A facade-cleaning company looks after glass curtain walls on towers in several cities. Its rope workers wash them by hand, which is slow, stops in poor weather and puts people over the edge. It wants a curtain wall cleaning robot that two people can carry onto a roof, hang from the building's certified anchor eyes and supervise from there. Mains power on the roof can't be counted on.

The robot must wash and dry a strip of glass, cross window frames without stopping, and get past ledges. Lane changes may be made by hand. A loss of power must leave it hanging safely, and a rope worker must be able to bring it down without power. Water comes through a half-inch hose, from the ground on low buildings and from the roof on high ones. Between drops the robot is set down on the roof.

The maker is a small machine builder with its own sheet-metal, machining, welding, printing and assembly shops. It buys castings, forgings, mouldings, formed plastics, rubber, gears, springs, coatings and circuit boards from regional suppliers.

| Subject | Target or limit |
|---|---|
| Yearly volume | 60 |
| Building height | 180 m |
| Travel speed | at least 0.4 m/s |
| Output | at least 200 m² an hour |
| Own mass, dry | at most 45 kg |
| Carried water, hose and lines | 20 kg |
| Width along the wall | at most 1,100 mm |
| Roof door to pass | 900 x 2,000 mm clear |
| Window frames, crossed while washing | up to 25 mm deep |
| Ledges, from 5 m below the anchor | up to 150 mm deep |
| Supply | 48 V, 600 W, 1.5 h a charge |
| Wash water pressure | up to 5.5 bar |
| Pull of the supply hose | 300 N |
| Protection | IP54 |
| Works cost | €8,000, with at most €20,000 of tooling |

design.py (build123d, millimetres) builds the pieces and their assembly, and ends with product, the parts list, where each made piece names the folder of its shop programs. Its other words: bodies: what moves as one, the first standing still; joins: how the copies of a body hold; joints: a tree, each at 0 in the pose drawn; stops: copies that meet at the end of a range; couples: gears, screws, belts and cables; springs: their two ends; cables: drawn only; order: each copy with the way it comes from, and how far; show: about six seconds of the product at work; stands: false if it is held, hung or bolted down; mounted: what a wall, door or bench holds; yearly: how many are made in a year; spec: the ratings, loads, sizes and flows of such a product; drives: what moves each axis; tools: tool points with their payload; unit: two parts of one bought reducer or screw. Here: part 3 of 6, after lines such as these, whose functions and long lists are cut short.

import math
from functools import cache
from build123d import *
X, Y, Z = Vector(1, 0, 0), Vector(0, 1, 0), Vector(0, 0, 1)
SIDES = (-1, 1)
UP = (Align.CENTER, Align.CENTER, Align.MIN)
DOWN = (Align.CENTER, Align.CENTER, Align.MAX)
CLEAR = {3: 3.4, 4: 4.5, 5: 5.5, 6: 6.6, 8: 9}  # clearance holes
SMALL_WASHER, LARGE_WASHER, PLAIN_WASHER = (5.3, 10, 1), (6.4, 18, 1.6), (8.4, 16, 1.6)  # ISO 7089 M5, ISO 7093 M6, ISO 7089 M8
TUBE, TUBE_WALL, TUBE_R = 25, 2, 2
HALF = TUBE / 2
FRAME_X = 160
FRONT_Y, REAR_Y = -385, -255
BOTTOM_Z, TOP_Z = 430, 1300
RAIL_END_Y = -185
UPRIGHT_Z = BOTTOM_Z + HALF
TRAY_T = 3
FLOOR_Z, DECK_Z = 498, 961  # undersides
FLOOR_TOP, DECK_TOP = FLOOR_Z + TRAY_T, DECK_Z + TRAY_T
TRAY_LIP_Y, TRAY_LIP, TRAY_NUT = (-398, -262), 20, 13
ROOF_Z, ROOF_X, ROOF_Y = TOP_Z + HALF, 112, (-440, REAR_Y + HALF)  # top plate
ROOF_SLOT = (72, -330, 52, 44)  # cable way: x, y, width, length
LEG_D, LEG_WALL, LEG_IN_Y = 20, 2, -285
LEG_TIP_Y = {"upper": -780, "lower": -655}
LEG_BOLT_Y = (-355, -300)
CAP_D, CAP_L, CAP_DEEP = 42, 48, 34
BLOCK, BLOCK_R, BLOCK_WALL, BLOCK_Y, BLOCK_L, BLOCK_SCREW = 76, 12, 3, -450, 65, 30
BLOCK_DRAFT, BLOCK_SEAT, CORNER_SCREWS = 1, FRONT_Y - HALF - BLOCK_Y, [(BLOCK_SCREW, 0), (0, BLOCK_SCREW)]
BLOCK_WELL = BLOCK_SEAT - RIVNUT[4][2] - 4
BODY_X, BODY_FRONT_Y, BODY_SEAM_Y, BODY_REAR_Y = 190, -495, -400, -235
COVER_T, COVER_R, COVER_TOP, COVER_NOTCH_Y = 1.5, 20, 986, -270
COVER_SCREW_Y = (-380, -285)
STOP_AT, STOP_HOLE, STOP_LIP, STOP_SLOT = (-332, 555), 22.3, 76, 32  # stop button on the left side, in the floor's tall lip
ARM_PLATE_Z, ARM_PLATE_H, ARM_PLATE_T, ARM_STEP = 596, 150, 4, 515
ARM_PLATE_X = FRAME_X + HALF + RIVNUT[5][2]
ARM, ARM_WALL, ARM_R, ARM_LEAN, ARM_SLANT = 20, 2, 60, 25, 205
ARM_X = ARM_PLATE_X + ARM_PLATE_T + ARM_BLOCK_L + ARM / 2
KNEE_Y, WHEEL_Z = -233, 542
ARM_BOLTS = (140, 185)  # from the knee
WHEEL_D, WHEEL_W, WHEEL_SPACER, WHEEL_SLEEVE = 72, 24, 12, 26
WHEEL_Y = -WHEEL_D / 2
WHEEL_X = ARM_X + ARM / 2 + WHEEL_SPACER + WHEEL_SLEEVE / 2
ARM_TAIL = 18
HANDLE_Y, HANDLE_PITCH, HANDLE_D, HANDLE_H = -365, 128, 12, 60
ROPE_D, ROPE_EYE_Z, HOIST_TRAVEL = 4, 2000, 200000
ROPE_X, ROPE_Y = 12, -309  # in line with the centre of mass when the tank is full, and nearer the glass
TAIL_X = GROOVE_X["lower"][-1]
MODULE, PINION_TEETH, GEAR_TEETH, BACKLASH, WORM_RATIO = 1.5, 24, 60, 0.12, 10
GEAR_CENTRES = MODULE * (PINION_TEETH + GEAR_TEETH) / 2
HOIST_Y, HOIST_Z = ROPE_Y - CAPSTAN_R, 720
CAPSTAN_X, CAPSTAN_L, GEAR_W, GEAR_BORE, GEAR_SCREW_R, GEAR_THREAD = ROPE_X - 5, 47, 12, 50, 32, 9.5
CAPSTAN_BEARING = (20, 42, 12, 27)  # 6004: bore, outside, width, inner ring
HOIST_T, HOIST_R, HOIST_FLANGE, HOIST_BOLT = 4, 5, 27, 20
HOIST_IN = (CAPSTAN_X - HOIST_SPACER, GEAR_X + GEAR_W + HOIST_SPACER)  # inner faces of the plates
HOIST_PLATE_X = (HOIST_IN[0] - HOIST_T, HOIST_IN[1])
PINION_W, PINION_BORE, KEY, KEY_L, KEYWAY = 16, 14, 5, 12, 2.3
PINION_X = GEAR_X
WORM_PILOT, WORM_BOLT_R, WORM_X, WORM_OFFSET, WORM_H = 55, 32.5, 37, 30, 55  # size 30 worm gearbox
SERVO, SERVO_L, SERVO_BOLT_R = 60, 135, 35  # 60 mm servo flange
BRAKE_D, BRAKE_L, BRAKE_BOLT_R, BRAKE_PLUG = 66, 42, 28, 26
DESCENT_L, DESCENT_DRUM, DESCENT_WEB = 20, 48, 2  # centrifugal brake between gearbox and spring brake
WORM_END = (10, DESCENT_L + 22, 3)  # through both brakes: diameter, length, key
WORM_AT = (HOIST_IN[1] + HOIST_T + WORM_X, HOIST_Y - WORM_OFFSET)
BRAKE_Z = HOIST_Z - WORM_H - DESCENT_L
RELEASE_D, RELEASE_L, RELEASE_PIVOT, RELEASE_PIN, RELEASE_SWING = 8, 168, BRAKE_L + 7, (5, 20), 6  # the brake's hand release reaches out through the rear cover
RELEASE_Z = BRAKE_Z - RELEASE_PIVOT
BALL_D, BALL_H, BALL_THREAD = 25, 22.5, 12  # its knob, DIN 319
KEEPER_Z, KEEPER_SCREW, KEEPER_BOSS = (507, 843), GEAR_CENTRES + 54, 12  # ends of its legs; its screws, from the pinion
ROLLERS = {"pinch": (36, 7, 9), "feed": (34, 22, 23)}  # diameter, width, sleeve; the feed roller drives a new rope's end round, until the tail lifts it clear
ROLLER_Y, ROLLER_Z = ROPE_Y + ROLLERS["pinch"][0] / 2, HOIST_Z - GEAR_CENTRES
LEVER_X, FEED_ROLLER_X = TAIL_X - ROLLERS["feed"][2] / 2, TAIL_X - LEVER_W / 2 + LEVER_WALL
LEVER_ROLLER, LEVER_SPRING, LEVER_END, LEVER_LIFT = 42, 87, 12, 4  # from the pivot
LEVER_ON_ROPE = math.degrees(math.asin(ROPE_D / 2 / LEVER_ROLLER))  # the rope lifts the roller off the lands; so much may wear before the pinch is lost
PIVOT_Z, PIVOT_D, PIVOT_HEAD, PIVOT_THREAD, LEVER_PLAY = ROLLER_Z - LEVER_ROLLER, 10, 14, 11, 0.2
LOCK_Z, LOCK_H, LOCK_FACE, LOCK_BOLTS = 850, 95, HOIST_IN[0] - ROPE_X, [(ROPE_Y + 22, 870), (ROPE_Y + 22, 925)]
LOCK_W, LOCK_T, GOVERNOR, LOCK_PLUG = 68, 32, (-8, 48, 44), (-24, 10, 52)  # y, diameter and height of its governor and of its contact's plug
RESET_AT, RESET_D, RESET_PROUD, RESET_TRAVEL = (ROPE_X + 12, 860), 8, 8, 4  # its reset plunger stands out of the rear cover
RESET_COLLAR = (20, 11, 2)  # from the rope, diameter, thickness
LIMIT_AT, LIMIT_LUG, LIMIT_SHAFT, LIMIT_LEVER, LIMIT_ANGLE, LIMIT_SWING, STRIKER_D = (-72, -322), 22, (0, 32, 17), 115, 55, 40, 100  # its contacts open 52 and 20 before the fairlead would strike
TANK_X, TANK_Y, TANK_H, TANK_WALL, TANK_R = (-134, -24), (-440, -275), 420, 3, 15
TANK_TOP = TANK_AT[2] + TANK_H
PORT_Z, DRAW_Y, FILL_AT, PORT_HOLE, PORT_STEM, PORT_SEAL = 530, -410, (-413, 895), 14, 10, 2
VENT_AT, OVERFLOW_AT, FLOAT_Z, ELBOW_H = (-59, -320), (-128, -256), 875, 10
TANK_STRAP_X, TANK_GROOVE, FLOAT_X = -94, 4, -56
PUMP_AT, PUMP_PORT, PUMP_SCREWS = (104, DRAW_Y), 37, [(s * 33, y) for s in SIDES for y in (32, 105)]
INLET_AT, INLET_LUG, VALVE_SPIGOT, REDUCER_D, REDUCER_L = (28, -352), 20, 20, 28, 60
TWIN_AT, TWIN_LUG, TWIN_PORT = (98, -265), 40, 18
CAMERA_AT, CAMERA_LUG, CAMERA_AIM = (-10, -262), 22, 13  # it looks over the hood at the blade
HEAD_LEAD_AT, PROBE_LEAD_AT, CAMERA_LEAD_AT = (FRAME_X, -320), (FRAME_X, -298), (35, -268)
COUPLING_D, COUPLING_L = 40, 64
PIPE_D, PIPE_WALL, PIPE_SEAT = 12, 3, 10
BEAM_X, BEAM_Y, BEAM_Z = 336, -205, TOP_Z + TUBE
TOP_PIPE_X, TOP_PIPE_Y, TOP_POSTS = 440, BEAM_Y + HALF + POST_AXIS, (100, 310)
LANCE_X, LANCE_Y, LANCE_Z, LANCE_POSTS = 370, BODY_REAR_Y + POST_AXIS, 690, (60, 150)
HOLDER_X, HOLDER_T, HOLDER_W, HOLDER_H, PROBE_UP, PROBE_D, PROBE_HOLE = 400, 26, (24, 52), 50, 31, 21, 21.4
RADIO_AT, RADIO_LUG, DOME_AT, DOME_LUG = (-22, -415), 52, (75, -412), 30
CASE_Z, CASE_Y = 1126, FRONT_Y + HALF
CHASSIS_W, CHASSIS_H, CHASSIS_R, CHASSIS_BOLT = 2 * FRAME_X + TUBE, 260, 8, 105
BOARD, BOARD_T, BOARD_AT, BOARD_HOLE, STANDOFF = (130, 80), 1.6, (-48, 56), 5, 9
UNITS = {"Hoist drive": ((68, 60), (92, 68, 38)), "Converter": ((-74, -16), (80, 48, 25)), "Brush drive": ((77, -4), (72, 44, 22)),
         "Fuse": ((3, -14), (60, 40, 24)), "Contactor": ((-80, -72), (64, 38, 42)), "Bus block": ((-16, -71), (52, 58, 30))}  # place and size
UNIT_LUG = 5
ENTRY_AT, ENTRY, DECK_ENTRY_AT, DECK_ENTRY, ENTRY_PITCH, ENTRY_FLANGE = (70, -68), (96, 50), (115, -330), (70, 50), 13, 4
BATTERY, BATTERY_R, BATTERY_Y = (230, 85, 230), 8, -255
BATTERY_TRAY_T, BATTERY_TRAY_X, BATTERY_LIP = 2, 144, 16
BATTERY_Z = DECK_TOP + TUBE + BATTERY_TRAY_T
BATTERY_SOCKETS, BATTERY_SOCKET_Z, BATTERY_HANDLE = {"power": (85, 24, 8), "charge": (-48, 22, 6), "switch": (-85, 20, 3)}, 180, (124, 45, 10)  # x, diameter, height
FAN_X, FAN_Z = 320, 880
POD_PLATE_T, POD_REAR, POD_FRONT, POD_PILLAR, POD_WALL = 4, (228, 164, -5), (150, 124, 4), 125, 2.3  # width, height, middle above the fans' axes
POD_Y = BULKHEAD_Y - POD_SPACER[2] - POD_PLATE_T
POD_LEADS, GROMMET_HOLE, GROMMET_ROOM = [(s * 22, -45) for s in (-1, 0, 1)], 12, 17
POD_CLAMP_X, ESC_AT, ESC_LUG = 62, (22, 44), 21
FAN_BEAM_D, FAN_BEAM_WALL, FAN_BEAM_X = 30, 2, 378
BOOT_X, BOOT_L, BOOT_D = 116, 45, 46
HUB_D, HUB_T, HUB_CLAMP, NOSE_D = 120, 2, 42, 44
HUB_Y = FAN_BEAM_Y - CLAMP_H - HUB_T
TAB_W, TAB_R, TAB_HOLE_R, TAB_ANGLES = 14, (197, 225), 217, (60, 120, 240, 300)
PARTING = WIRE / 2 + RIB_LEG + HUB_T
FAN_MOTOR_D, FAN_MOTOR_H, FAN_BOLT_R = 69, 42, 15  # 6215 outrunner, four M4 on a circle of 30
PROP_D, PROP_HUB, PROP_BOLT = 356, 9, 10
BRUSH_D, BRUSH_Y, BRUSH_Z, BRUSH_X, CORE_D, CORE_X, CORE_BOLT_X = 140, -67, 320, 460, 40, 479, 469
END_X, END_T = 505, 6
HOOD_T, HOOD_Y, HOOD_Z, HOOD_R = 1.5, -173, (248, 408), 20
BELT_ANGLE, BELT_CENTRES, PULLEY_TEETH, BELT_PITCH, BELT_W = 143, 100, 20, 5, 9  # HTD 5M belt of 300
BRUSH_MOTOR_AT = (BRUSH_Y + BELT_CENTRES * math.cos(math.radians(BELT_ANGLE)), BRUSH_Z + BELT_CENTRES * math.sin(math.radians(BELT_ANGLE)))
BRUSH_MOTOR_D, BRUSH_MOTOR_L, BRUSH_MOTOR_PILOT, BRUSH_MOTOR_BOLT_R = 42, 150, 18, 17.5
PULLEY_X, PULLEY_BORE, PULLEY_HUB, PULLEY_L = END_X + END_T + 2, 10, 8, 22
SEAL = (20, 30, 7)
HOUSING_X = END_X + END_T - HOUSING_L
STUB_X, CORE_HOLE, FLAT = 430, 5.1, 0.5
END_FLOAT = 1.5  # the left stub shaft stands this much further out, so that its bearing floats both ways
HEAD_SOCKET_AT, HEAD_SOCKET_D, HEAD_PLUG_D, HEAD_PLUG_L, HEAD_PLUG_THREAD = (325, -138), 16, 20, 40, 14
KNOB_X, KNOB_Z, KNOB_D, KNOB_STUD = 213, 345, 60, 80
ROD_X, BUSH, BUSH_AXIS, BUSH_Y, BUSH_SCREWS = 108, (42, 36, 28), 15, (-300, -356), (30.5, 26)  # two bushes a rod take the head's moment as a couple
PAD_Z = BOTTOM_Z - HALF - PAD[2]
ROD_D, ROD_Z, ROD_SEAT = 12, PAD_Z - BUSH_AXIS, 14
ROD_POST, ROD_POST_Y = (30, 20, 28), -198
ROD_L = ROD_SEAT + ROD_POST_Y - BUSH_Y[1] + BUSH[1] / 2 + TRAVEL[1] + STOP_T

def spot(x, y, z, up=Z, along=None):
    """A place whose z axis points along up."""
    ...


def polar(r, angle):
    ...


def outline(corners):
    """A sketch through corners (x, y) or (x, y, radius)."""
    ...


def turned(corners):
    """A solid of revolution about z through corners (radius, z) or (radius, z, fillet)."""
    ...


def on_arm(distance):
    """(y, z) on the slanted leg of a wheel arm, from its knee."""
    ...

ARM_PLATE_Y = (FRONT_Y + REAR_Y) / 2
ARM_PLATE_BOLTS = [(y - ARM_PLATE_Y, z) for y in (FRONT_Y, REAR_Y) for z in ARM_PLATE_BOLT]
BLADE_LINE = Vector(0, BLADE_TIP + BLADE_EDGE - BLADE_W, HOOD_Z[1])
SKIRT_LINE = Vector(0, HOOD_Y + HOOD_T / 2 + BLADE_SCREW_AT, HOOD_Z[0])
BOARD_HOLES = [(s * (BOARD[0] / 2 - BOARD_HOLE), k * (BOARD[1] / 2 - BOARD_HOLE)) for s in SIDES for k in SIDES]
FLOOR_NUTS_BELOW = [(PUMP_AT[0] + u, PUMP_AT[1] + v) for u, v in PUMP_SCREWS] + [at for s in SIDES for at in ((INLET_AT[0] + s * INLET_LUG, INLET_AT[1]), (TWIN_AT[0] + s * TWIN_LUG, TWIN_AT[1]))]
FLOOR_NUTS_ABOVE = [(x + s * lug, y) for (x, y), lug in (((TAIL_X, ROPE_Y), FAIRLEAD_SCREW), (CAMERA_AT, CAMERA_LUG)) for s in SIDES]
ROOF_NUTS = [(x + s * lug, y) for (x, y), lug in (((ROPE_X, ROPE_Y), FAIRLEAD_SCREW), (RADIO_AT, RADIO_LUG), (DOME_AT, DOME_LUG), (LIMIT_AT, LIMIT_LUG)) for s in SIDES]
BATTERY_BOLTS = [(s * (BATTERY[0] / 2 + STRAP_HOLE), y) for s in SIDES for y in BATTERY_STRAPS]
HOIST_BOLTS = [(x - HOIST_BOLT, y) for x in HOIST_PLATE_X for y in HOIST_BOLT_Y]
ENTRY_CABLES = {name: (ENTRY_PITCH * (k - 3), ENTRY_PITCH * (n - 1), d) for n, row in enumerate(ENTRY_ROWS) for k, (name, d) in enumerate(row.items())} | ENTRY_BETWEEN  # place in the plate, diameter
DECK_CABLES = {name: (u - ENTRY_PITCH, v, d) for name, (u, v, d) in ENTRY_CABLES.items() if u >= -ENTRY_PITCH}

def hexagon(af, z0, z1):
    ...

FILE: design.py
@cache
def make_edge_guard(w, long):
    with BuildPart() as guard:
        for z, high, over in ((-1.5, 1.5, 8), (0, TRAY_T, 0), (TRAY_T, 1.5, 8)):
            with BuildSketch(Plane.XY.offset(z)):
                RectangleRounded(w + over, long + over, 12 + over / 2)
                RectangleRounded(w - 3, long - 3, 10.5, mode=Mode.SUBTRACT)
            extrude(amount=high)
    return guard.part


@cache
def make_handle(pitch, d, high, thread):
    with BuildPart() as handle:
        with BuildLine() as path:
            FilletPolyline((-pitch / 2, 0, 0), (-pitch / 2, 0, high - d / 2), (pitch / 2, 0, high - d / 2), (pitch / 2, 0, 0), radius=d)
        with BuildSketch():
            with Locations((-pitch / 2, 0)):
                Circle(d / 2)
        sweep(path=path.wire())
        with GridLocations(pitch, 0, 2, 1):
            Hole(thread / 2, 10)
    return handle.part


@cache
def make_eye_bolt():
    with BuildPart() as eye:
        Cylinder(3, 13, align=DOWN)
        Cylinder(10, 6, align=UP)
        with Locations((0, 0, 18)):
            Torus(14, 4, rotation=(90, 0, 0))
    return eye.part


@cache
def make_leg_cap():
    r, grip = CAP_D / 2, LEG_D / 2 - 0.5  # stretched onto the leg
    return turned([(0, 0), (grip, 0), (grip, -CAP_DEEP), (r - 6, -CAP_DEEP, 2), (r, -14, 20), (r, CAP_L - CAP_DEEP, 13), (0, CAP_L - CAP_DEEP)])


@cache
def make_wheel(part):
    r, w, s = WHEEL_D / 2, WHEEL_W / 2, WHEEL_SLEEVE / 2
    return turned({"tyre": [(r - 7, -w + 2), (r, -w + 2, 6), (r, w - 2, 6), (r - 7, w - 2)],
                   "hub": [(6.1, -w), (13, -w), (15, -w + 3), (r - 11, -w + 3), (r - 9, -w), (r - 7, -w), (r - 7, w), (r - 9, w), (r - 11, w - 3), (15, w - 3), (13, w), (6.1, w)],
                   "sleeve": [(4, -s), (7.5, -s), (7.5, -w - 0.1), (6, -w - 0.1), (6, w + 0.1), (7.5, w + 0.1), (7.5, s), (4, s)]}[part])


# ---------------------------------------------------------------- bought units of the climber


@cache
def make_rope_eye():
    with BuildPart() as eye:
        with BuildSketch(Plane.XZ):
            add(outline([(0, 8), (24, 76, 15), (-24, 76, 15)]))
            add(outline([(0, 26), (15, 70, 10), (-15, 70, 10)]), mode=Mode.SUBTRACT)
        extrude(amount=3.5, both=True)
        Cylinder(5.5, 22, align=UP)
    return eye.part


@cache
def make_striker():
    """A split disc that is clamped on the eye's ferrule."""
    with BuildPart() as striker:
        add(turned([(2.5, -6), (STRIKER_D / 2, -6, 1), (STRIKER_D / 2, -2, 1), (12, 0), (12, 14), (5.5, 14), (5.5, 0), (2.5, 0)]))
        Box(STRIKER_D, 1.5, 40, align=(Align.MIN, Align.CENTER, Align.CENTER), mode=Mode.SUBTRACT)
    return striker.part


@cache
def make_limit_switch(part):
    shaft = spot(*LIMIT_SHAFT, Y)
    with BuildPart() as switch:
        if part == "body":
            add(lug_plate(LIMIT_LUG, 20))
            Box(30, 64, 30, align=UP)
            Cylinder(GROMMET_HOLE / 2 - 0.5, 14, align=DOWN)  # gland
            with Locations(shaft):
                Cylinder(10, 10, align=UP)
                Cylinder(3.05, 10, align=UP, mode=Mode.SUBTRACT)
        else:
            with Locations(shaft * Pos(0, 0, 14.1)):
                Cylinder(8, 8)
                Cylinder(3, 14, align=DOWN)
                with Locations(spot(0, 0, 0, (*polar(1, -LIMIT_ANGLE), 0), Z)):
                    Cylinder(3, LIMIT_LEVER, align=UP)
    return switch.part


@cache
def make_worm_case():
    """About the output's axis, x = 0 on the flange."""
    with BuildPart() as case:
        with BuildSketch(Plane.YZ.offset(WORM_X)):
            with Locations((-10, 0)):
                RectangleRounded(96, 80, 14)
        extrude(amount=28, both=True)
        with Locations(spot(0, 0, 0, X)):
            Cylinder(38, 12, align=UP)
            Cylinder(WORM_PILOT / 2 - 0.02, HOIST_T - 0.5, align=DOWN)
            with PolarLocations(WORM_BOLT_R, 4, 45):
                Hole(3, 11)
        with Locations((WORM_X, -WORM_OFFSET, 0)):
            Cylinder(24, 2 * WORM_H)
        with BuildSketch(Plane.XY.offset(WORM_H)):
            with Locations((WORM_X, -WORM_OFFSET)):
                RectangleRounded(SERVO, SERVO, 6)
        extrude(amount=-10)
        with Locations((WORM_X, -WORM_OFFSET, -WORM_H)):
            Cylinder(BRAKE_D / 2, 10, align=UP)
            with PolarLocations(BRAKE_BOLT_R, 3, 30):
                Hole(2, 10)
        with Locations((WORM_X, -WORM_OFFSET, WORM_H)):
            with PolarLocations(SERVO_BOLT_R, 4, 45):
                Hole(2.5, 10)
            Hole(10.05, 2 * WORM_H - 2)
            Hole(7.05)
        with Locations(spot(WORM_X, 0, 0, X)):
            Cylinder(24, 21, mode=Mode.SUBTRACT)
        with Locations(spot(WORM_X + 20, 0, 0, X)):
            Cylinder(10.05, 80, align=DOWN, mode=Mode.SUBTRACT)
    return case.part


@cache
def make_worm_wheel():
    """With its output shaft, along z; z = 0 is the gearbox's flange."""
    end = PINION_X + 0.5 - HOIST_IN[1] - HOIST_T
    seat, r = end + PINION_W - 0.5, PINION_BORE / 2 - 0.01
    with BuildPart() as wheel:
        add(turned([(2.5, end), (r - 0.5, end), (r, end + 0.5), (r, seat), (10, seat), (10, WORM_X - 10), (21, WORM_X - 10), (21, WORM_X + 10), (10, WORM_X + 10), (10, WORM_X + 19), (0, WORM_X + 19), (0, end + 14), (2.5, end + 14)]))
        with BuildSketch(Plane.YZ.offset(PINION_BORE / 2 - 3)):
            with Locations((0, seat - PINION_W / 2)):
                SlotOverall(KEY_L, KEY, rotation=90)
        extrude(amount=KEY, mode=Mode.SUBTRACT)
    return wheel.part


def keyed_shaft(d, length, key):
    with BuildPart() as shaft:
        Cylinder(d / 2, length, align=DOWN)
        Box(d / 2 + 0.4 * key, key, length - 2, align=(Align.MIN, Align.CENTER, Align.MAX))
    return shaft.part


@cache
def make_worm():
    with BuildPart() as worm:
        add(turned([(0, -WORM_H), (7, -WORM_H), (7, 2.05 - WORM_H), (10, 2.05 - WORM_H), (10, -26), (8.5, -24), (8.5, 24), (10, 26), (10, WORM_H), (0, WORM_H)]))
        with Locations((0, 0, WORM_H)):
            add(keyed_shaft(14, 27, 5), mode=Mode.SUBTRACT)
        with Locations((0, 0, -WORM_H)):
            add(keyed_shaft(*WORM_END))
    return worm.part


@cache
def make_servo_case():
    with BuildPart() as case:
        with BuildSketch():
            RectangleRounded(SERVO, SERVO, 6)
        extrude(amount=8)
        with BuildSketch(Plane.XY.offset(8)):
            Rectangle(SERVO, SERVO)
            with PolarLocations(SERVO_BOLT_R + 6, 4, 45):
                Circle(11.5, mode=Mode.SUBTRACT)
        extrude(amount=SERVO_L - 38)
        Cylinder(28, SERVO_L, align=UP)  # encoder cap
        with Locations((0, SERVO / 2, SERVO_L - 55), (0, SERVO / 2 - 2, SERVO_L - 15)):
            Box(20, 24, 16)  # plugs for power and encoder
        with PolarLocations(SERVO_BOLT_R, 4, 45):
            Hole(CLEAR[5] / 2, 9)
        add(turned([(0, -1), (7.55, -1), (7.55, 16), (26, 16), (26, SERVO_L - 40), (7.55, SERVO_L - 40), (7.55, SERVO_L - 26), (20, SERVO_L - 26), (20, SERVO_L - 8), (0, SERVO_L - 8)]), mode=Mode.SUBTRACT)
    return case.part


def wound_stator(outside, bore, z0, z1, slot_at):
    with BuildPart() as stator:
        with BuildSketch(Plane.XY.offset(z0)):
            Circle(outside / 2)
            Circle(bore / 2, mode=Mode.SUBTRACT)
            with PolarLocations(slot_at, 12):
                Rectangle((outside - bore) * 0.55, 2, mode=Mode.SUBTRACT)
        extrude(amount=z1 - z0)
    return stator.part


@cache
def make_servo_stator():
    return wound_stator(52, 31, 22, SERVO_L - 46, 16)


@cache
def make_servo_rotor():
    with BuildPart() as rotor:
        add(turned([(0, 0), (7.5, 0), (7.5, 16.1), (15, 16.1), (15, SERVO_L - 40.1), (7.5, SERVO_L - 40.1), (7.5, SERVO_L - 18), (17, SERVO_L - 18), (17, SERVO_L - 16), (0, SERVO_L - 16)]))  # magnets, encoder disc
        add(keyed_shaft(14, 26, 5))
    return rotor.part


@cache
def make_descent_drum():
    """The centrifugal brake's drum; the spring brake closes it."""
    with BuildPart() as drum:
        Cylinder(BRAKE_D / 2, DESCENT_L, align=UP)
        with Locations((0, 0, DESCENT_L)):
            CounterBoreHole(11, DESCENT_DRUM / 2, DESCENT_L - DESCENT_WEB)
        with PolarLocations(BRAKE_BOLT_R, 3, 90):
            Hole(2.15)
    return drum.part


@cache
def make_descent_rotor():
    """A hub with key and set screw, and three sprung shoes, which fly out against the drum above the motor's top speed."""
    with BuildPart() as rotor:
        with BuildSketch(Plane.XY.offset(DESCENT_WEB + 1)):
            Circle(DESCENT_DRUM / 2 - 0.5)
            with PolarLocations(DESCENT_DRUM / 2, 3, 60):
                Rectangle(DESCENT_DRUM / 2, 3, mode=Mode.SUBTRACT)
        extrude(amount=DESCENT_L - DESCENT_WEB - 2)
        with Locations((0, 0, 1)):
            Cylinder(9, DESCENT_L, align=UP)
        add(Rot(180, 0, 0) * keyed_shaft(*WORM_END), mode=Mode.SUBTRACT)
    return rotor.part


@cache
def make_brake_body():
    """Closed all round, and sealed on its flange."""
    r = BRAKE_D / 2
    with BuildPart() as brake:
        add(turned([(11, 0), (r, 0), (r, BRAKE_L, 1), (0, BRAKE_L), (0, 24), (11, 24), (11, 10.7), (23, 10.7), (23, 5), (11, 5)]))
        with PolarLocations(BRAKE_BOLT_R, 3, 90):
            Hole(2.15)
        with Locations((0, -r + 2, BRAKE_PLUG)):
            Box(12, 12, 10)  # sealed plug
        with Locations(spot(0, 0, RELEASE_PIVOT, X)):  # fork of the hand release
            Box(14, 2 * (RELEASE_PIVOT - BRAKE_L), RELEASE_PIN[1])
            Box(14, 2 * (RELEASE_PIVOT - BRAKE_L), RELEASE_D + 2.2, mode=Mode.SUBTRACT)
            Hole(RELEASE_PIN[0] / 2 + 0.05)
    return brake.part


@cache
def make_brake_disc():
    with BuildPart() as disc:
        add(turned([(0, 1), (9, 1), (9, 5.1), (22.5, 5.1), (22.5, 10.6), (9, 10.6), (9, 19), (0, 19)]))
        add(Rot(180, 0, 0) * keyed_shaft(*WORM_END), mode=Mode.SUBTRACT)
    return disc.part


@cache
def make_release_lever():
    """About its pin, the x axis. Its cam draws the armature off the disc, and the brake's springs bring it back."""
    with BuildPart() as lever:
        Cylinder(RELEASE_D / 2, RELEASE_L, align=UP)
        chamfer(lever.edges().sort_by(Axis.Z)[-1], 0.8)
        with Locations(spot(0, 0, 0, X)):
            Cylinder(6, RELEASE_D + 2)
            Cylinder(RELEASE_PIN[0] / 2, RELEASE_PIN[1])
    return lever.part


@cache
def make_ball_knob():
    with BuildPart() as knob:
        with Locations((0, 0, BALL_H - BALL_D / 2)):
            Sphere(BALL_D / 2)
        split(bisect_by=Plane.XY)
        Hole(RELEASE_D / 2, BALL_THREAD)  # M8
    return knob.part


@cache
def make_roller(which, part):
    r, w, s = [size / 2 for size in ROLLERS[which]]
    return turned({"tyre": [(5.05, -w), (r, -w, 0.5), (r, w, 0.5), (5.05, w)],
                   "sleeve": [(3, -s), (6.5, -s), (6.5, -w - 0.1), (5, -w - 0.1), (5, w + 0.1), (6.5, w + 0.1), (6.5, s), (3, s)]}[part])


@cache
def make_rope_lock():
    with BuildPart() as lock:
        with BuildSketch(Plane.YZ.offset(LOCK_FACE)):
            RectangleRounded(LOCK_W, LOCK_H, 8, align=(Align.CENTER, Align.MIN))
        extrude(amount=LOCK_T)
        for y, d, high in (GOVERNOR, LOCK_PLUG):
            with Locations(spot(LOCK_FACE, y, LOCK_H / 2, X)):
                Cylinder(d / 2, high, align=UP)
        with Locations(spot(RESET_AT[0] - ROPE_X, RESET_COLLAR[0] - RESET_TRAVEL, RESET_AT[1] - LOCK_Z, Y)):  # the plunger's way
            Cylinder(RESET_COLLAR[1] / 2 + 0.1, RESET_COLLAR[2] + RESET_TRAVEL, align=UP, mode=Mode.SUBTRACT)
            Cylinder(RESET_D / 2 + 0.05, LOCK_W, align=UP, mode=Mode.SUBTRACT)
        Hole(3.5)
        with Locations((0, 0, LOCK_H)):
            Cone(3.5, 7, 6, align=DOWN, mode=Mode.SUBTRACT)  # mouth
        with Locations(*[spot(LOCK_FACE, y - ROPE_Y, z - LOCK_Z, X) for y, z in LOCK_BOLTS]):
            Hole(3, 12)
    return lock.part


@cache
def make_reset_plunger():
    start, collar, t = RESET_COLLAR
    with BuildPart() as plunger:
        Cylinder(RESET_D / 2, BODY_REAR_Y + RESET_PROUD - ROPE_Y - start, align=UP)
        chamfer(plunger.edges().sort_by(Axis.Z)[-1], 1)
        Cylinder(collar / 2, t, align=UP)
    return plunger.part


# ---------------------------------------------------------------- bought water parts


def lug_plate(pitch, width, t=3):
    with BuildPart() as plate:
        with BuildSketch():
            RectangleRounded(2 * pitch + 12, width, 5)
        extrude(amount=t)
        with GridLocations(2 * pitch, 0, 2, 1):
            Hole(CLEAR[4] / 2)
    return plate.part


@cache
def make_pump():
    axis = PORT_Z - FLOOR_TOP
    with BuildPart() as pump:
        with BuildSketch():
            with Locations((0, 46)):
                RectangleRounded(78, 136, 6)
        extrude(amount=3)
        with BuildSketch(Plane.XZ):
            with Locations((0, axis + 1)):
                RectangleRounded(58, 56, 12)
        extrude(amount=21, both=True)
        with Locations(spot(0, 21, axis - 1, Y)):
            Cylinder(26, 92, align=UP)
        with Locations(spot(-29, 0, axis, -X), spot(0, 0, axis + 29)):
            Cylinder(9, 8, align=UP)
            Hole(5, 8.1)
        with Locations(*PUMP_SCREWS):
            Hole(CLEAR[4] / 2, 4)
    return pump.part


@cache
def make_inlet_valve():
    axis = PORT_Z - FLOOR_TOP
    with BuildPart() as valve:
        add(lug_plate(INLET_LUG, 26))
        Cylinder(12, axis + 10, align=UP)
        with Locations((0, 0, axis + 10)):
            Box(28, 26, 24, align=UP)  # coil
        Cylinder(6.5, VALVE_SPIGOT, align=DOWN)
        with Locations(spot(0, 0, axis, -Y)):
            Cylinder(6.5, 24, align=UP)
        with Locations(spot(0, -24, axis, -Y)):
            Hole(4.05, 10)
        with Locations(spot(0, 0, -VALVE_SPIGOT, -Z)):
            Hole(5, 10)  # M10 x 1
    return valve.part


@cache
def make_pressure_reducer():
    """Its thread points to -z, into the inlet valve; the hose comes in at the other end."""
    r, long = REDUCER_D / 2, REDUCER_L
    with BuildPart() as reducer:
        add(hexagon(17, 0, 8))
        add(turned([(3, -8), (5, -8), (5, 0), (8, 0), (8, 8), (r, 8, 2), (r, long - 14, 2), (7, long - 14), (7, long), (4.05, long), (4.05, long - 10), (3, long - 10)]))
        Hole(3)
    return reducer.part


@cache
def make_twin_valve():
    with BuildPart() as valve:
        add(lug_plate(TWIN_LUG, 26))
        Box(64, 24, 28, align=UP)
        Cylinder(6.5, 58, align=UP)
        with Locations(*[(s * (TWIN_PORT + 4), 0, 28) for s in SIDES]):
            Box(26, 26, 24, align=UP)  # coils
        with GridLocations(2 * TWIN_PORT, 0, 2, 1):
            Cylinder(6.5, VALVE_SPIGOT, align=DOWN)
        with Locations((0, 0, 58), *[(s * TWIN_PORT, 0, -VALVE_SPIGOT) for s in SIDES]):
            Hole(4.05, 10)
    return valve.part


@cache
def make_tank_seal():
    r, bore = PORT_HOLE / 2 + 0.4, PORT_STEM / 2 - 0.3  # squeezed between hole and stem
    return turned([(bore, PORT_SEAL), (10, PORT_SEAL), (10, 0), (r, 0), (r, -TANK_WALL), (r + 0.6, -TANK_WALL), (r - 1, -TANK_WALL - 4), (bore, -TANK_WALL - 4)])


def barb():
    """A stem's end, which catches behind the tank's seal."""
    r, behind = PORT_STEM / 2, -PORT_SEAL - TANK_WALL - 4
    return [(r - 0.5, -13), (r + 0.6, behind), (r, behind)]


@cache
def make_tank_fitting():
    r = PORT_STEM / 2
    return turned([(3, -13), *barb(), (r, 0), (9, 0), (9, 2), (6.5, 2), (6.5, 16), (4.05, 16), (4.05, 6), (3, 6)])

def hose_elbow(stem):
    """Its hose leaves along y."""
    with BuildPart() as elbow:
        add(turned([*stem, (9, 0), (9, 2), (6.5, 2), (6.5, 17, 3), (0, 17), (0, 13), (3, 13)]))
        with Locations(spot(0, 0, ELBOW_H, Y)):
            Cylinder(6, 20, align=UP)
            Cylinder(3, 20, align=UP, mode=Mode.SUBTRACT)
        with Locations(spot(0, 20, ELBOW_H, Y)):
            Hole(4.05, 10)
        Cylinder(3, 13, align=UP, mode=Mode.SUBTRACT)
    return elbow.part


@cache
def make_vent_elbow():
    return hose_elbow([(3, -13), *barb(), (PORT_STEM / 2, 0)])


@cache
def make_pump_elbow():
    return hose_elbow([(3, -8), (5, -8), (5, 0)])


@cache
def make_pump_fitting():
    return turned([(3, -8), (5, -8), (5, 0), (7, 0), (7, 14), (4.05, 14), (4.05, 4), (3, 4)])


@cache
def make_float_switch():
    r = PORT_STEM / 2
    return turned([(0, -56), (r - 0.5, -56, 3), (r - 0.5, -22), (3, -22), (3, -13), *barb(), (r, 0), (9, 0), (9, 4), (4, 4), (4, 8), (0, 8)])


@cache
def make_pipe_branch(ways):
    """Push-fit tee or cross: 12 mm pipes along x, 8 mm hoses along z."""
    with BuildPart() as branch:
        Cylinder(10, 52, rotation=(0, 90, 0))
        with Locations(*[spot(0, 0, 0, way * Z) for way in ways]):
            Cylinder(7, 28, align=UP)
            Cylinder(3, 28, align=UP, mode=Mode.SUBTRACT)
        Cylinder(PIPE_D / 2 - PIPE_WALL, 52, rotation=(0, 90, 0), mode=Mode.SUBTRACT)
        with Locations(*[spot(s * 26, 0, 0, X) for s in SIDES]):
            Hole(PIPE_D / 2, 26 - PIPE_SEAT)
        with Locations(*[(0, 0, way * 28) for way in ways]):
            Hole(4.05, 12)
    return branch.part


@cache
def make_end_nozzle():
    """The pipe ends at z = 0; the jet leaves along x."""
    with BuildPart() as nozzle:
        add(turned([(0, -18), (10, -18, 1), (10, 20, 4), (0, 20)]))
        add(Pos(0, 0, 10) * Rot(0, 90, 0) * turned([(0, -16), (7, -16, 3), (7, 22), (8.5, 22), (8.5, 32), (5, 42), (0, 42)]))
        Cylinder(PIPE_D / 2, 18, align=DOWN, mode=Mode.SUBTRACT)
        Cylinder(4, 14, align=UP, mode=Mode.SUBTRACT)
        with Locations(spot(0, 0, 10, X)):
            Cylinder(0.5, 42, align=UP, mode=Mode.SUBTRACT)
    return nozzle.part


@cache
def make_fan_nozzle():
    with BuildPart() as nozzle:
        Cylinder(2.5, 4, align=DOWN)
        add(hexagon(8, 0, 5))
        Cone(3.5, 2.5, 9, align=UP)
        Hole(0.35)
    return nozzle.part


@cache
def make_feed_fitting():
    with BuildPart() as fitting:
        add(turned([(1.25, -4), (2.5, -4), (2.5, 0), (6, 0), (6, 20), (4.05, 20), (4.05, 6), (1.25, 6)]))
        add(hexagon(12, 0, 5))
        Hole(1.25)
    return fitting.part


@cache
def make_hose_coupling():
    r = COUPLING_D / 2
    return turned([(0, 8), (6.2, 8), (6.2, 0), (r - 8, 0), (r - 6, 10), (r, 12), (r, 42, 4), (r - 7, 46), (r - 9, COUPLING_L), (0, COUPLING_L)])


# ---------------------------------------------------------------- bought electrics


@cache
def make_unit(name):
    """A module on a base with two lugs: fins or a cap on top, terminals along its lower edge."""
    long, wide, high = UNITS[name][1]
    with BuildPart() as unit:
        with BuildSketch():
            RectangleRounded(long, wide, 3)
        extrude(amount=3)
        Box(long - 20, wide, high - 8, align=UP)
        with Locations((0, 6, 0)):
            if name == "Contactor":
                Cylinder(12, high, align=UP)
            elif name in ("Fuse", "Bus block"):
                Box(long - 20, wide - 12, high, align=UP)
            else:
                with GridLocations(6, 0, (long - 22) // 6 + 1, 1):
                    Box(2, wide - 12, high, align=UP)
        with Locations((0, 4 - wide / 2, 0)):
            Box(long - 20, 8, high, align=UP)
        with GridLocations(long - 2 * UNIT_LUG, 0, 2, 1):
            Hole(CLEAR[4] / 2)
    return unit.part


def entry_plate(size, holes):
    w, long = size
    with BuildPart() as entry:
        with BuildSketch():
            RectangleRounded(w + 0.6, long + 0.6, 8)  # squeezed into its window
        extrude(amount=-TRAY_T)
        with BuildSketch():
            RectangleRounded(w + 2, long + 2, 9)  # holding bead
        extrude(amount=1)
        with BuildSketch(Plane.XY.offset(-TRAY_T)):
            RectangleRounded(w + 2 * ENTRY_FLANGE, long + 2 * ENTRY_FLANGE, 10)
        extrude(amount=-ENTRY_FLANGE)
        for u, v, d in holes:
            with Locations((u, v)):
                Hole(d / 2 + 0.1)  # its lips close on the cable
    return entry.part


@cache
def make_entry_plate():
    return entry_plate(ENTRY, ENTRY_CABLES.values())


@cache
def make_deck_entry():
    return entry_plate(DECK_ENTRY, [(u, -v, d) for u, v, d in DECK_CABLES.values()])


@cache
def make_battery():
    wide, out, bar = BATTERY_HANDLE
    with BuildPart() as battery:
        with BuildSketch(Plane((0, BATTERY[1] / 2, BATTERY[2] / 2))):
            RectangleRounded(wide, 2 * out, 2 * bar)
            RectangleRounded(wide - 2 * bar, 2 * (out - bar), bar, mode=Mode.SUBTRACT)
        extrude(amount=bar, both=True)
        split(bisect_by=Plane.XZ, keep=Keep.BOTTOM)
        with BuildSketch(Plane.XZ):
            RectangleRounded(BATTERY[0], BATTERY[2], BATTERY_R, align=(Align.CENTER, Align.MIN))
        extrude(amount=BATTERY[1] / 2, both=True)
        for x, d, high in BATTERY_SOCKETS.values():
            with Locations(spot(x, BATTERY[1] / 2, BATTERY_SOCKET_Z, Y)):
                Cylinder(d / 2, high, align=UP)
    return battery.part


@cache
def make_head_connector(part):
    """z = 0 on the hood."""
    r, barrel, plug = HEAD_SOCKET_D / 2, HEAD_PLUG_THREAD / 2, HEAD_PLUG_D / 2
    if part == "socket":
        return turned([(0, -10), (r, -10), (r, 0), (plug + 1, 0), (plug + 1, 3), (barrel, 3), (barrel, 12), (0, 12)])
    if part == "plug":
        return turned([(0, 13), (barrel, 13), (barrel, 3), (plug, 3), (plug, 18), (plug - 1.5, 18), (plug - 1.5, HEAD_PLUG_L - 8), (5.5, HEAD_PLUG_L), (0, HEAD_PLUG_L)])
    with BuildPart() as nut:
        add(hexagon(19, -HOOD_T - 3, -HOOD_T))
        Hole(r)
    return nut.part


@cache
def make_stop_button(part):
    with BuildPart() as button:
        if part == "body":
            add(turned([(0, -20), (11, -20), (11, 0), (14.75, 0), (14.75, 11), (0, 11)]))
        elif part == "head":
            add(turned([(0, 11), (9, 11), (9, 20), (20, 20), (20, 32, 5), (0, 36)]))
        elif part == "nut":
            add(turned([(11, -TRAY_T), (14.5, -TRAY_T), (14.5, -TRAY_T - 6), (11, -TRAY_T - 6)]))
        else:
            with Locations((0, 0, -20)):
                Box(30, 38, 27, align=DOWN)
    return button.part


@cache
def make_probe():
    r = PROBE_D / 2
    return turned([(0, -22), (r, -22, 2), (r, 0), (r + 2, 0), (r + 2, 3, 1), (0, 3)])


@cache
def make_radio():
    with BuildPart() as radio:
        with BuildSketch():
            RectangleRounded(2 * RADIO_LUG - 14, 40, 6)
        extrude(amount=30)
        fillet(radio.edges().group_by(Axis.Z)[-1], 5)
        add(lug_plate(RADIO_LUG, 14))
    return radio.part


@cache
def make_aerial_dome():
    with BuildPart() as dome:
        add(turned([(0, 0), (24, 0), (23, 54, 20), (0, 54)]))
        add(lug_plate(DOME_LUG, 14))
    return dome.part


@cache
def make_camera():
    with BuildPart() as camera:
        add(lug_plate(CAMERA_LUG, 20))
        Cylinder(6, 20, align=UP)
        with Locations(spot(0, 0, 28, (0, *polar(1, CAMERA_AIM)))):
            Cylinder(14, 36)
            with Locations((0, 0, 18)):
                Hole(10, 3)
    return camera.part


@cache
def make_led_module():
    with BuildPart() as led:
        Box(44, 18, 3, align=UP)
        with GridLocations(14, 0, 3, 1):
            Cylinder(4, 6, align=UP)
    return led.part


@cache
def make_speed_controller():
    with BuildPart() as controller:
        Box(26, 2 * ESC_LUG + 8, 2, align=UP)
        Box(26, 2 * ESC_LUG - 8, 12, align=UP)
        with GridLocations(4, 0, 6, 1):
            Box(1.5, 2 * ESC_LUG - 24, 16, align=UP)
        with GridLocations(0, 2 * ESC_LUG, 1, 2):
            Hole(CLEAR[3] / 2)
    return controller.part


# ---------------------------------------------------------------- bought parts of fans and head


@cache
def make_fan_base():
    with BuildPart() as base:
        with BuildSketch():
            Circle(FAN_MOTOR_D / 2 - 2)
            with PolarLocations(25, 4):
                Circle(5.5, mode=Mode.SUBTRACT)
        extrude(amount=7)
        Cylinder(12, FAN_MOTOR_H - 8, align=UP)  # tube with the two bearings
        with Locations((0, 0, 2)):
            Cylinder(5.05, FAN_MOTOR_H, align=UP, mode=Mode.SUBTRACT)
        with PolarLocations(FAN_BOLT_R, 4, 45):
            Hole(2, 7)
    return base.part


@cache
def make_fan_stator():
    return wound_stator(62, 24, 10, FAN_MOTOR_H - 10, 28)


@cache
def make_fan_bell():
    r, top = FAN_MOTOR_D / 2, FAN_MOTOR_H
    with BuildPart() as bell:
        add(turned([(0, 3), (5, 3), (5, top - 7.9), (r - 1.5, top - 7.9), (r - 1.5, 8), (r, 8), (r, top - 6), (r - 2, top - 4), (15, top - 4), (15, top), (3, top), (3, top + PROP_HUB - 1), (0, top + PROP_HUB - 1)]))
        with BuildSketch(Plane.XY.offset(12)):
            with PolarLocations(r - 2.2, 14):
                Rectangle(1.8, 9)  # magnets
        extrude(amount=18)
        with PolarLocations(23.5, 6):
            Hole(6)
        with Locations(*[(s * PROP_BOLT, 0, top) for s in SIDES]):
            Hole(1.5, 7.5)
    return bell.part


@cache
def make_left_propeller():
    # A pitch of 8.5 inch, coarse enough to lift the robot off the wall when it runs backward
    stations = [(12, 22, 6, 8), (34, 28, 4, 22), (65, 38, 3.2, 28), (105, 34, 2.4, 18), (145, 24, 1.8, 13), (170, 14, 1.4, 11), (PROP_D / 2, 5, 1, 11)]  # radius, chord, thickness, pitch angle
    with BuildPart() as blade:
        for r, chord, thick, angle in stations:
            with BuildSketch(Plane.YZ.offset(r)):
                with Locations((0, PROP_HUB / 2 + 0.5)):
                    Ellipse(chord / 2, thick / 2, rotation=angle)
        loft()
    with BuildPart() as propeller:
        Cylinder(17, PROP_HUB, align=UP)
        with PolarLocations(0, 2):
            add(blade.part)
        Hole(3.02)
        with GridLocations(2 * PROP_BOLT, 0, 2, 1):
            Hole(1.6)
    return propeller.part


def make_right_propeller():
    return mirror(make_left_propeller(), Plane.XZ)


@cache
def make_pod_pillar():
    with BuildPart() as pillar:
        add(hexagon(8, 0, POD_PILLAR))
        Cylinder(2, POD_PLATE_T, align=DOWN)
        with Locations((0, 0, POD_PILLAR)):
            Hole(2, 10)
    return pillar.part


@cache
def make_beam_boot():
    folds = [(BOOT_D / 2 - 5 * (k % 2), BOOT_L * k / 8) for k in range(9)]
    grip = FAN_BEAM_D / 2 - 0.8  # stretched onto the beam
    return turned([(grip, 0), *folds, (grip, BOOT_L)])


@cache
def make_brush():
    """Strips of bristles on a core, along z."""
    with BuildPart() as brush:
        with BuildSketch():
            Circle(CORE_D / 2 + 4)
            with PolarLocations(0, 24):
                add(outline([(CORE_D / 2, -1.5), (BRUSH_D / 2 - 0.3, -6.5), (BRUSH_D / 2 - 0.3, 6.5), (CORE_D / 2, 1.5)]))
        extrude(amount=BRUSH_X, both=True)
        Cylinder(CORE_D / 2, 2 * CORE_X)
        Hole(SEAL[0] / 2)
        Cylinder(CORE_D / 2 - 2, 2 * STUB_X, mode=Mode.SUBTRACT)
        with Locations(*[spot(0, 0, z, X) for z in (-CORE_BOLT_X - END_FLOAT, CORE_BOLT_X)]):
            Hole(CORE_HOLE / 2)
    return brush.part


@cache
def make_brush_motor():
    r, long = BRUSH_MOTOR_D / 2, BRUSH_MOTOR_L
    with BuildPart() as motor:
        add(turned([(0, -long), (r, -long, 3), (r, -52), (r - 1, -52), (r - 1, -50), (r, -50), (r, 0), (BRUSH_MOTOR_PILOT / 2 - 0.02, 0), (BRUSH_MOTOR_PILOT / 2 - 0.02, 2),
                    (5.05, 2), (5.05, -15), (12.1, -15), (12.1, -20.2), (0, -20.2)]))
        with PolarLocations(BRUSH_MOTOR_BOLT_R, 4, 45):
            Hole(2, 8)
    return motor.part


@cache
def make_brush_motor_shaft():
    end = PULLEY_X + PULLEY_L - END_X
    with BuildPart() as shaft:
        add(turned([(0, -20.1), (12, -20.1), (12, -15.1), (4.99, -15.1), (4.99, end), (0, end)]))
        with Locations((PULLEY_BORE / 2 - FLAT, 0, end - PULLEY_L + 1)):
            Box(5, 10, PULLEY_L, align=(Align.MIN, Align.CENTER, Align.MIN), mode=Mode.SUBTRACT)
    return shaft.part


PULLEY_R = PULLEY_TEETH * BELT_PITCH / (2 * math.pi)


@cache
def make_pulley():
    with BuildPart() as pulley:
        with BuildSketch(Plane.XY.offset(PULLEY_HUB)):
            Circle(PULLEY_R - 0.57)
            with PolarLocations(PULLEY_R - 1.2, PULLEY_TEETH):
                Circle(1.55, mode=Mode.SUBTRACT)
        extrude(amount=PULLEY_L - PULLEY_HUB)
        Cylinder(11.5, PULLEY_HUB, align=UP)
        with Locations((0, 0, PULLEY_HUB), (0, 0, PULLEY_L - 1.5)):
            Cylinder(18, 1.5, align=UP)
        Hole(PULLEY_BORE / 2)
        with Locations(spot(0, 0, PULLEY_HUB / 2, X)):
            Cylinder(2, 12, align=UP, mode=Mode.SUBTRACT)
    return pulley.part


@cache
def make_belt():
    with BuildPart() as belt:
        with BuildSketch():
            with Locations((BELT_CENTRES / 2, 0)):
                SlotCenterToCenter(BELT_CENTRES, 2 * PULLEY_R + 2.3)
                SlotCenterToCenter(BELT_CENTRES, 2 * PULLEY_R - 1.14, mode=Mode.SUBTRACT)
                with GridLocations(BELT_PITCH, 2 * PULLEY_R - 2, 14, 2):
                    Circle(1.4)  # teeth of the free runs
        extrude(amount=BELT_W / 2, both=True)
    return belt.part


@cache
def make_bush_block():
    with BuildPart() as block:
        Box(BUSH[0], BUSH[1], BUSH[2] - 4, align=UP)
        Box(22, BUSH[1], BUSH[2], align=UP)
        with Locations(spot(0, 0, BUSH_AXIS, Y)):
            Hole(ROD_D / 2 + 0.02)
        with GridLocations(*BUSH_SCREWS, 2, 2):
            Hole(2.15)
    return block.part


@cache
def make_guide_rod():
    r = ROD_D / 2 - 0.01
    return turned([(0, 15), (3, 15), (3, 0), (r - 0.5, 0), (r, 0.5), (r, ROD_L - 0.5), (r - 0.5, ROD_L), (3, ROD_L), (3, ROD_L - 15), (0, ROD_L - 15)])


@cache
def make_handwheel():
    with BuildPart() as wheel:
        Cylinder(4, KNOB_STUD, align=DOWN)
        Cylinder(10, 20, align=UP)
        with Locations((0, 0, 17)):
            Torus(KNOB_D / 2 - 5, 5)
            with PolarLocations(KNOB_D / 4, 3, 90):
                Box(KNOB_D / 2 - 10, 7, 4)
    return wheel.part


# ---------------------------------------------------------------- where the copies stand


def across(places):
    """Each place (x, y, z, up, along) on the left, then on the right."""
    flip = lambda v, s: v and Vector(s * Vector(v).X, Vector(v).Y, Vector(v).Z)
    return [spot(s * x, y, z, *[flip(v, s) for v in ways]) for s in SIDES for x, y, z, *ways in places]


def floated(pair):
    """The places at the brush's two ends, the left one further out by its float."""
    left, right = pair
    return [Pos(-END_FLOAT, 0, 0) * left, right]


def on(frames, places):
    return [frame * place for frame in frames for place in places]


def flat(points, z, up=Z):
    return [spot(x, y, z, up) for x, y in points]


def facing(points, y, up=-Y):
    return [spot(x, y, z, up) for x, z in points]


def sideways(points, x, up=X):
    return [spot(x, y, z, up) for y, z in points]


def ring_of(r, count, start, z=0.0, up=Z):
    return [spot(*polar(r, start + 360 * k / count), z, up) for k in range(count)]


def turn(angle):
    return Rot(0, 0, angle)


FLIP = Rot(180, 0, 0)
RAILS = (BOTTOM_Z, TOP_Z)
LEVELS = (0, ARM_STEP)
CORNERS = [spot(x * FRAME_X, BLOCK_Y, z, Y, along) for x, z, along in ((-1, BOTTOM_Z, Z), (-1, TOP_Z, X), (1, TOP_Z, -Z), (1, BOTTOM_Z, -X))]
PLATE_OUT = ARM_PLATE_X + ARM_PLATE_T
PLATE_BOLTS = [(ARM_PLATE_Y + y, ARM_PLATE_Z + step + z) for step in LEVELS for y, z in ARM_PLATE_BOLTS]
ARM_SCREWS = [(KNEE_Y + y, WHEEL_Z + step + z) for step in LEVELS for y, z in map(on_arm, ARM_BOLTS)]
ARM_MIDDLE = on_arm(sum(ARM_BOLTS) / 2)
WHEELS = across([(WHEEL_X, WHEEL_Y, WHEEL_Z + step, X) for step in LEVELS])
COVER_SCREWS = [(y, z) for y in COVER_SCREW_Y for z in (FLOOR_TOP + TRAY_NUT, DECK_Z - TRAY_NUT)]
CAPSTANS = [spot(CAPSTAN_X, HOIST_Y, HOIST_Z + s * GEAR_CENTRES, X, Z) for s in SIDES]
GEARS = [place * turn(180 / GEAR_TEETH) for place in CAPSTANS]
PINION = spot(PINION_X, HOIST_Y, HOIST_Z, X, Z)
GEARBOX = Pos(HOIST_IN[1] + HOIST_T, HOIST_Y, HOIST_Z)
SERVO_FLANGE, DESCENT_FLANGE, BRAKE_FLANGE = Pos(*WORM_AT, HOIST_Z + WORM_H), Pos(*WORM_AT, HOIST_Z - WORM_H) * FLIP, Pos(*WORM_AT, BRAKE_Z) * FLIP
RELEASE = spot(*WORM_AT, RELEASE_Z, Y)
RESET = spot(RESET_AT[0], ROPE_Y + RESET_COLLAR[0], RESET_AT[1], Y)
HOIST_OUT = ((HOIST_IN[0] - HOIST_T, -X), (HOIST_IN[1] + HOIST_T, X))
CAPSTAN_SEATS = on(CAPSTANS, [Pos(0, 0, 0), Pos(0, 0, CAPSTAN_L + GEAR_W - CAPSTAN_BEARING[2])])
KEEPER_SCREWS = [(HOIST_Y, HOIST_Z + s * KEEPER_SCREW) for s in SIDES]
LEVER = Pos(LEVER_X, ROLLER_Y, PIVOT_Z) * Rot(-LEVER_ON_ROPE, 0, 0)
PINCH, FEED = [LEVER * spot(x - LEVER_X, 0, LEVER_ROLLER, X) for x in (TAIL_X, FEED_ROLLER_X)]
PIVOT = spot(HOIST_IN[1], ROLLER_Y, PIVOT_Z, -X)
SPRING_Z = PIVOT_Z + LEVER_SPRING
TANK_PORTS = sideways([FILL_AT, (DRAW_Y, PORT_Z)], TANK_X[1]) + [Pos(*VENT_AT, TANK_TOP), spot(FLOAT_X, TANK_Y[1], FLOAT_Z, Y)]
CASE = spot(0, CASE_Y, CASE_Z, -Y)
CASE_BOLTS = [(s * FRAME_X, CASE_Z + k * CHASSIS_BOLT) for s in SIDES for k in SIDES]
BOARD_POSTS = [(BOARD_AT[0] + u, BOARD_AT[1] + v) for u, v in BOARD_HOLES]
STOP = spot(COVER_T - BODY_X, *STOP_AT, -X)
POSTS = across([(x, BODY_REAR_Y, LANCE_Z, Y) for x in LANCE_POSTS]) + across([(x, BEAM_Y + HALF, BEAM_Z, Y) for x in TOP_POSTS])
POST_BACKS = on(POSTS[:4], [Pos(0, 0, -COVER_T) * FLIP]) + on(POSTS[4:], [Pos(0, 0, -TUBE) * FLIP])
HOLDERS = [Pos(s * HOLDER_X, TOP_PIPE_Y, BEAM_Z) for s in SIDES]
POD = spot(0, POD_Y, FAN_Z, -Y)
CAGES = [spot(s * FAN_X, HUB_Y, FAN_Z, -Y) for s in SIDES]
FANS = [cage * turn(angle) for cage, angle in zip(CAGES, (60, 140))]
CLAMP_X = [s * (FAN_X + k * HUB_CLAMP) for s in SIDES for k in SIDES] + [s * POD_CLAMP_X for s in SIDES]
TABS = [turn(angle) * Pos(TAB_HOLE_R, 0, PARTING) for angle in TAB_ANGLES]
BRUSH = Pos(0, BRUSH_Y, BRUSH_Z)
BELT_WAY = Vector(0, *polar(1, BELT_ANGLE))
HOUSINGS = across([(HOUSING_X, BRUSH_Y, BRUSH_Z, X, BELT_WAY)])
BRUSH_MOTOR = spot(END_X, *BRUSH_MOTOR_AT, X, BELT_WAY)
PULLEYS = [spot(PULLEY_X, BRUSH_Y, BRUSH_Z, X, Z), spot(PULLEY_X, *BRUSH_MOTOR_AT, X, Z)]
BELT_COVER = spot(END_X + END_T, BRUSH_Y, BRUSH_Z, X, BELT_WAY)
SHAFT_CAP = spot(-END_X - END_T, BRUSH_Y, BRUSH_Z, -X, BELT_WAY)
BLADES = [spot(*BLADE_LINE), spot(*SKIRT_LINE, -Z, -X)]
HEAD_SOCKET = Pos(*HEAD_SOCKET_AT, HOOD_Z[1])
RODS = across([(ROD_X, ROD_POST_Y, ROD_Z, -Y)])
BUSHES = across([(ROD_X, y, PAD_Z, -Z) for y in BUSH_Y])
ROD_END = ROD_L - ROD_SEAT

AT = {
    # frame
    "Floor": [Pos(0, 0, FLOOR_Z)],
    "Deck": [Pos(0, 0, DECK_Z)],
    "Upright": across([(FRAME_X, y, UPRIGHT_Z) for y in (FRONT_Y, REAR_Y)]),
    "Rail": across([(FRAME_X, FRONT_Y, z) for z in RAILS]),
    "Cross tube": [Pos(0, y, z) for y, z in ((FRONT_Y, BOTTOM_Z), (FRONT_Y, TOP_Z), (REAR_Y, TOP_Z), (FRONT_Y, DECK_TOP + HALF), (REAR_Y, DECK_TOP + HALF))],
    "Top plate": [Pos(0, 0, ROOF_Z)],
    "Battery tray": [Pos(0, BATTERY_Y, BATTERY_Z)],
    "Slide pad": across([(ROD_X, sum(BUSH_Y) / 2, PAD_Z, Z, X)]),
    "Cover nut": across([(BODY_X - COVER_T - TRAY_T, y, z, -X) for y, z in COVER_SCREWS]),
    "Lower nut": flat(FLOOR_NUTS_BELOW, FLOOR_Z, -Z) + flat(ROOF_NUTS, ROOF_Z, -Z),
    "Upper nut": flat(FLOOR_NUTS_ABOVE, FLOOR_TOP),
    "Battery nut": flat([(x, BATTERY_Y + y) for x, y in BATTERY_BOLTS], BATTERY_Z - BATTERY_TRAY_T, -Z),
    "Block nut": on(CORNERS, flat(CORNER_SCREWS, BLOCK_SEAT, -Z)),
    "Rail plug": across([(FRAME_X, RAIL_END_Y, z, Y) for z in RAILS]),
    "Floor grommet": flat([HEAD_LEAD_AT, PROBE_LEAD_AT, CAMERA_LEAD_AT, OVERFLOW_AT], FLOOR_TOP) + [Pos(ROPE_X, ROPE_Y, DECK_TOP)],
    "Deck entry": [spot(*DECK_ENTRY_AT, DECK_Z, -Z)],
    "Top edge guard": [Pos(*ROOF_SLOT[:2], ROOF_Z)],
    "Upper leg": across([(FRAME_X, LEG_IN_Y, TOP_Z)]),
    "Lower leg": across([(FRAME_X, LEG_IN_Y, BOTTOM_Z)]),
    "Leg bolt": across([(FRAME_X + HALF, y, z, X) for y in LEG_BOLT_Y for z in RAILS]),
    "Leg nut": across([(FRAME_X - HALF, y, z, -X) for y in LEG_BOLT_Y for z in RAILS]),
    "Corner block": CORNERS,
    "Block screw": on(CORNERS, flat(CORNER_SCREWS, BLOCK_WELL, -Z)),
    "Leg cap": across([(FRAME_X, LEG_TIP_Y["lower"], BOTTOM_Z, -Y), (FRAME_X, LEG_TIP_Y["upper"], TOP_Z, -Y)]),
    # wheel arms
    "Arm plate": [spot(x, ARM_PLATE_Y, ARM_PLATE_Z + step, X) for x in (-PLATE_OUT, ARM_PLATE_X) for step in LEVELS],
    "Plate washer": across([(PLATE_OUT, y, z, X) for y, z in PLATE_BOLTS]),
    "Plate bolt": across([(PLATE_OUT + SMALL_WASHER[2], y, z, X) for y, z in PLATE_BOLTS]),
    "Plate nut": across([(FRAME_X + HALF, y, z, X) for y, z in PLATE_BOLTS]),
    "Grip": across([(PLATE_OUT, HANDLE_Y, ARM_PLATE_Z + step + ARM_PLATE_H / 2, X, Z) for step in LEVELS]),
    "Grip screw": across([(ARM_PLATE_X, HANDLE_Y, ARM_PLATE_Z + step + (ARM_PLATE_H + k * HANDLE_PITCH) / 2, -X) for step in LEVELS for k in SIDES]),
    "Arm bolt": across([(ARM_PLATE_X, y, z, -X) for y, z in ARM_SCREWS]),
    "Arm block": across([(PLATE_OUT, KNEE_Y + ARM_MIDDLE[0], WHEEL_Z + step + ARM_MIDDLE[1], X, (0, *on_arm(1))) for step in LEVELS]),
    "Wheel arm": across([(ARM_X, KNEE_Y, WHEEL_Z + step) for step in LEVELS]),
    "Arm washer": across([(ARM_X + ARM / 2, y, z, X) for y, z in ARM_SCREWS]),
    "Arm nut": across([(ARM_X + ARM / 2 + LARGE_WASHER[2], y, z, X) for y, z in ARM_SCREWS]),
    "Arm plug": across([place for step in LEVELS for place in ((ARM_X, WHEEL_Y + ARM_TAIL, WHEEL_Z + step, Y), (ARM_X, KNEE_Y + on_arm(ARM_SLANT)[0], WHEEL_Z + step + on_arm(ARM_SLANT)[1], (0, *on_arm(1))))]),
    "Wheel spacer": on(WHEELS, [Pos(0, 0, -WHEEL_SLEEVE / 2 - WHEEL_SPACER)]),
    "Wheel bearing": WHEELS,
    "Wheel hub": WHEELS,
    "Wheel tyre": WHEELS,
    "Wheel bolt": on(WHEELS, [Pos(0, 0, WHEEL_SLEEVE / 2)]),
    "Wheel washer": on(WHEELS, [Pos(0, 0, -WHEEL_SLEEVE / 2 - WHEEL_SPACER - ARM) * FLIP]),
    "Wheel nut": on(WHEELS, [Pos(0, 0, -WHEEL_SLEEVE / 2 - WHEEL_SPACER - ARM - PLAIN_WASHER[2]) * FLIP]),
    # climber
    "Rope eye": [Pos(ROPE_X, ROPE_Y, ROPE_EYE_Z)],
    "Striker": [Pos(ROPE_X, ROPE_Y, ROPE_EYE_Z)],
    "Lock plate": [Pos(HOIST_PLATE_X[0], HOIST_Y, HOIST_Z)],
    "Drive plate": [Pos(HOIST_PLATE_X[1], HOIST_Y, HOIST_Z)],
    "Hoist nut": flat(HOIST_BOLTS, DECK_Z - HOIST_T, -Z),
    "Hoist screw": flat(HOIST_BOLTS, DECK_TOP),
    "Worm gearbox": [GEARBOX],
    "Worm wheel": [GEARBOX * spot(0, 0, 0, X, Z)],
    "Worm": [Pos(*WORM_AT, HOIST_Z)],
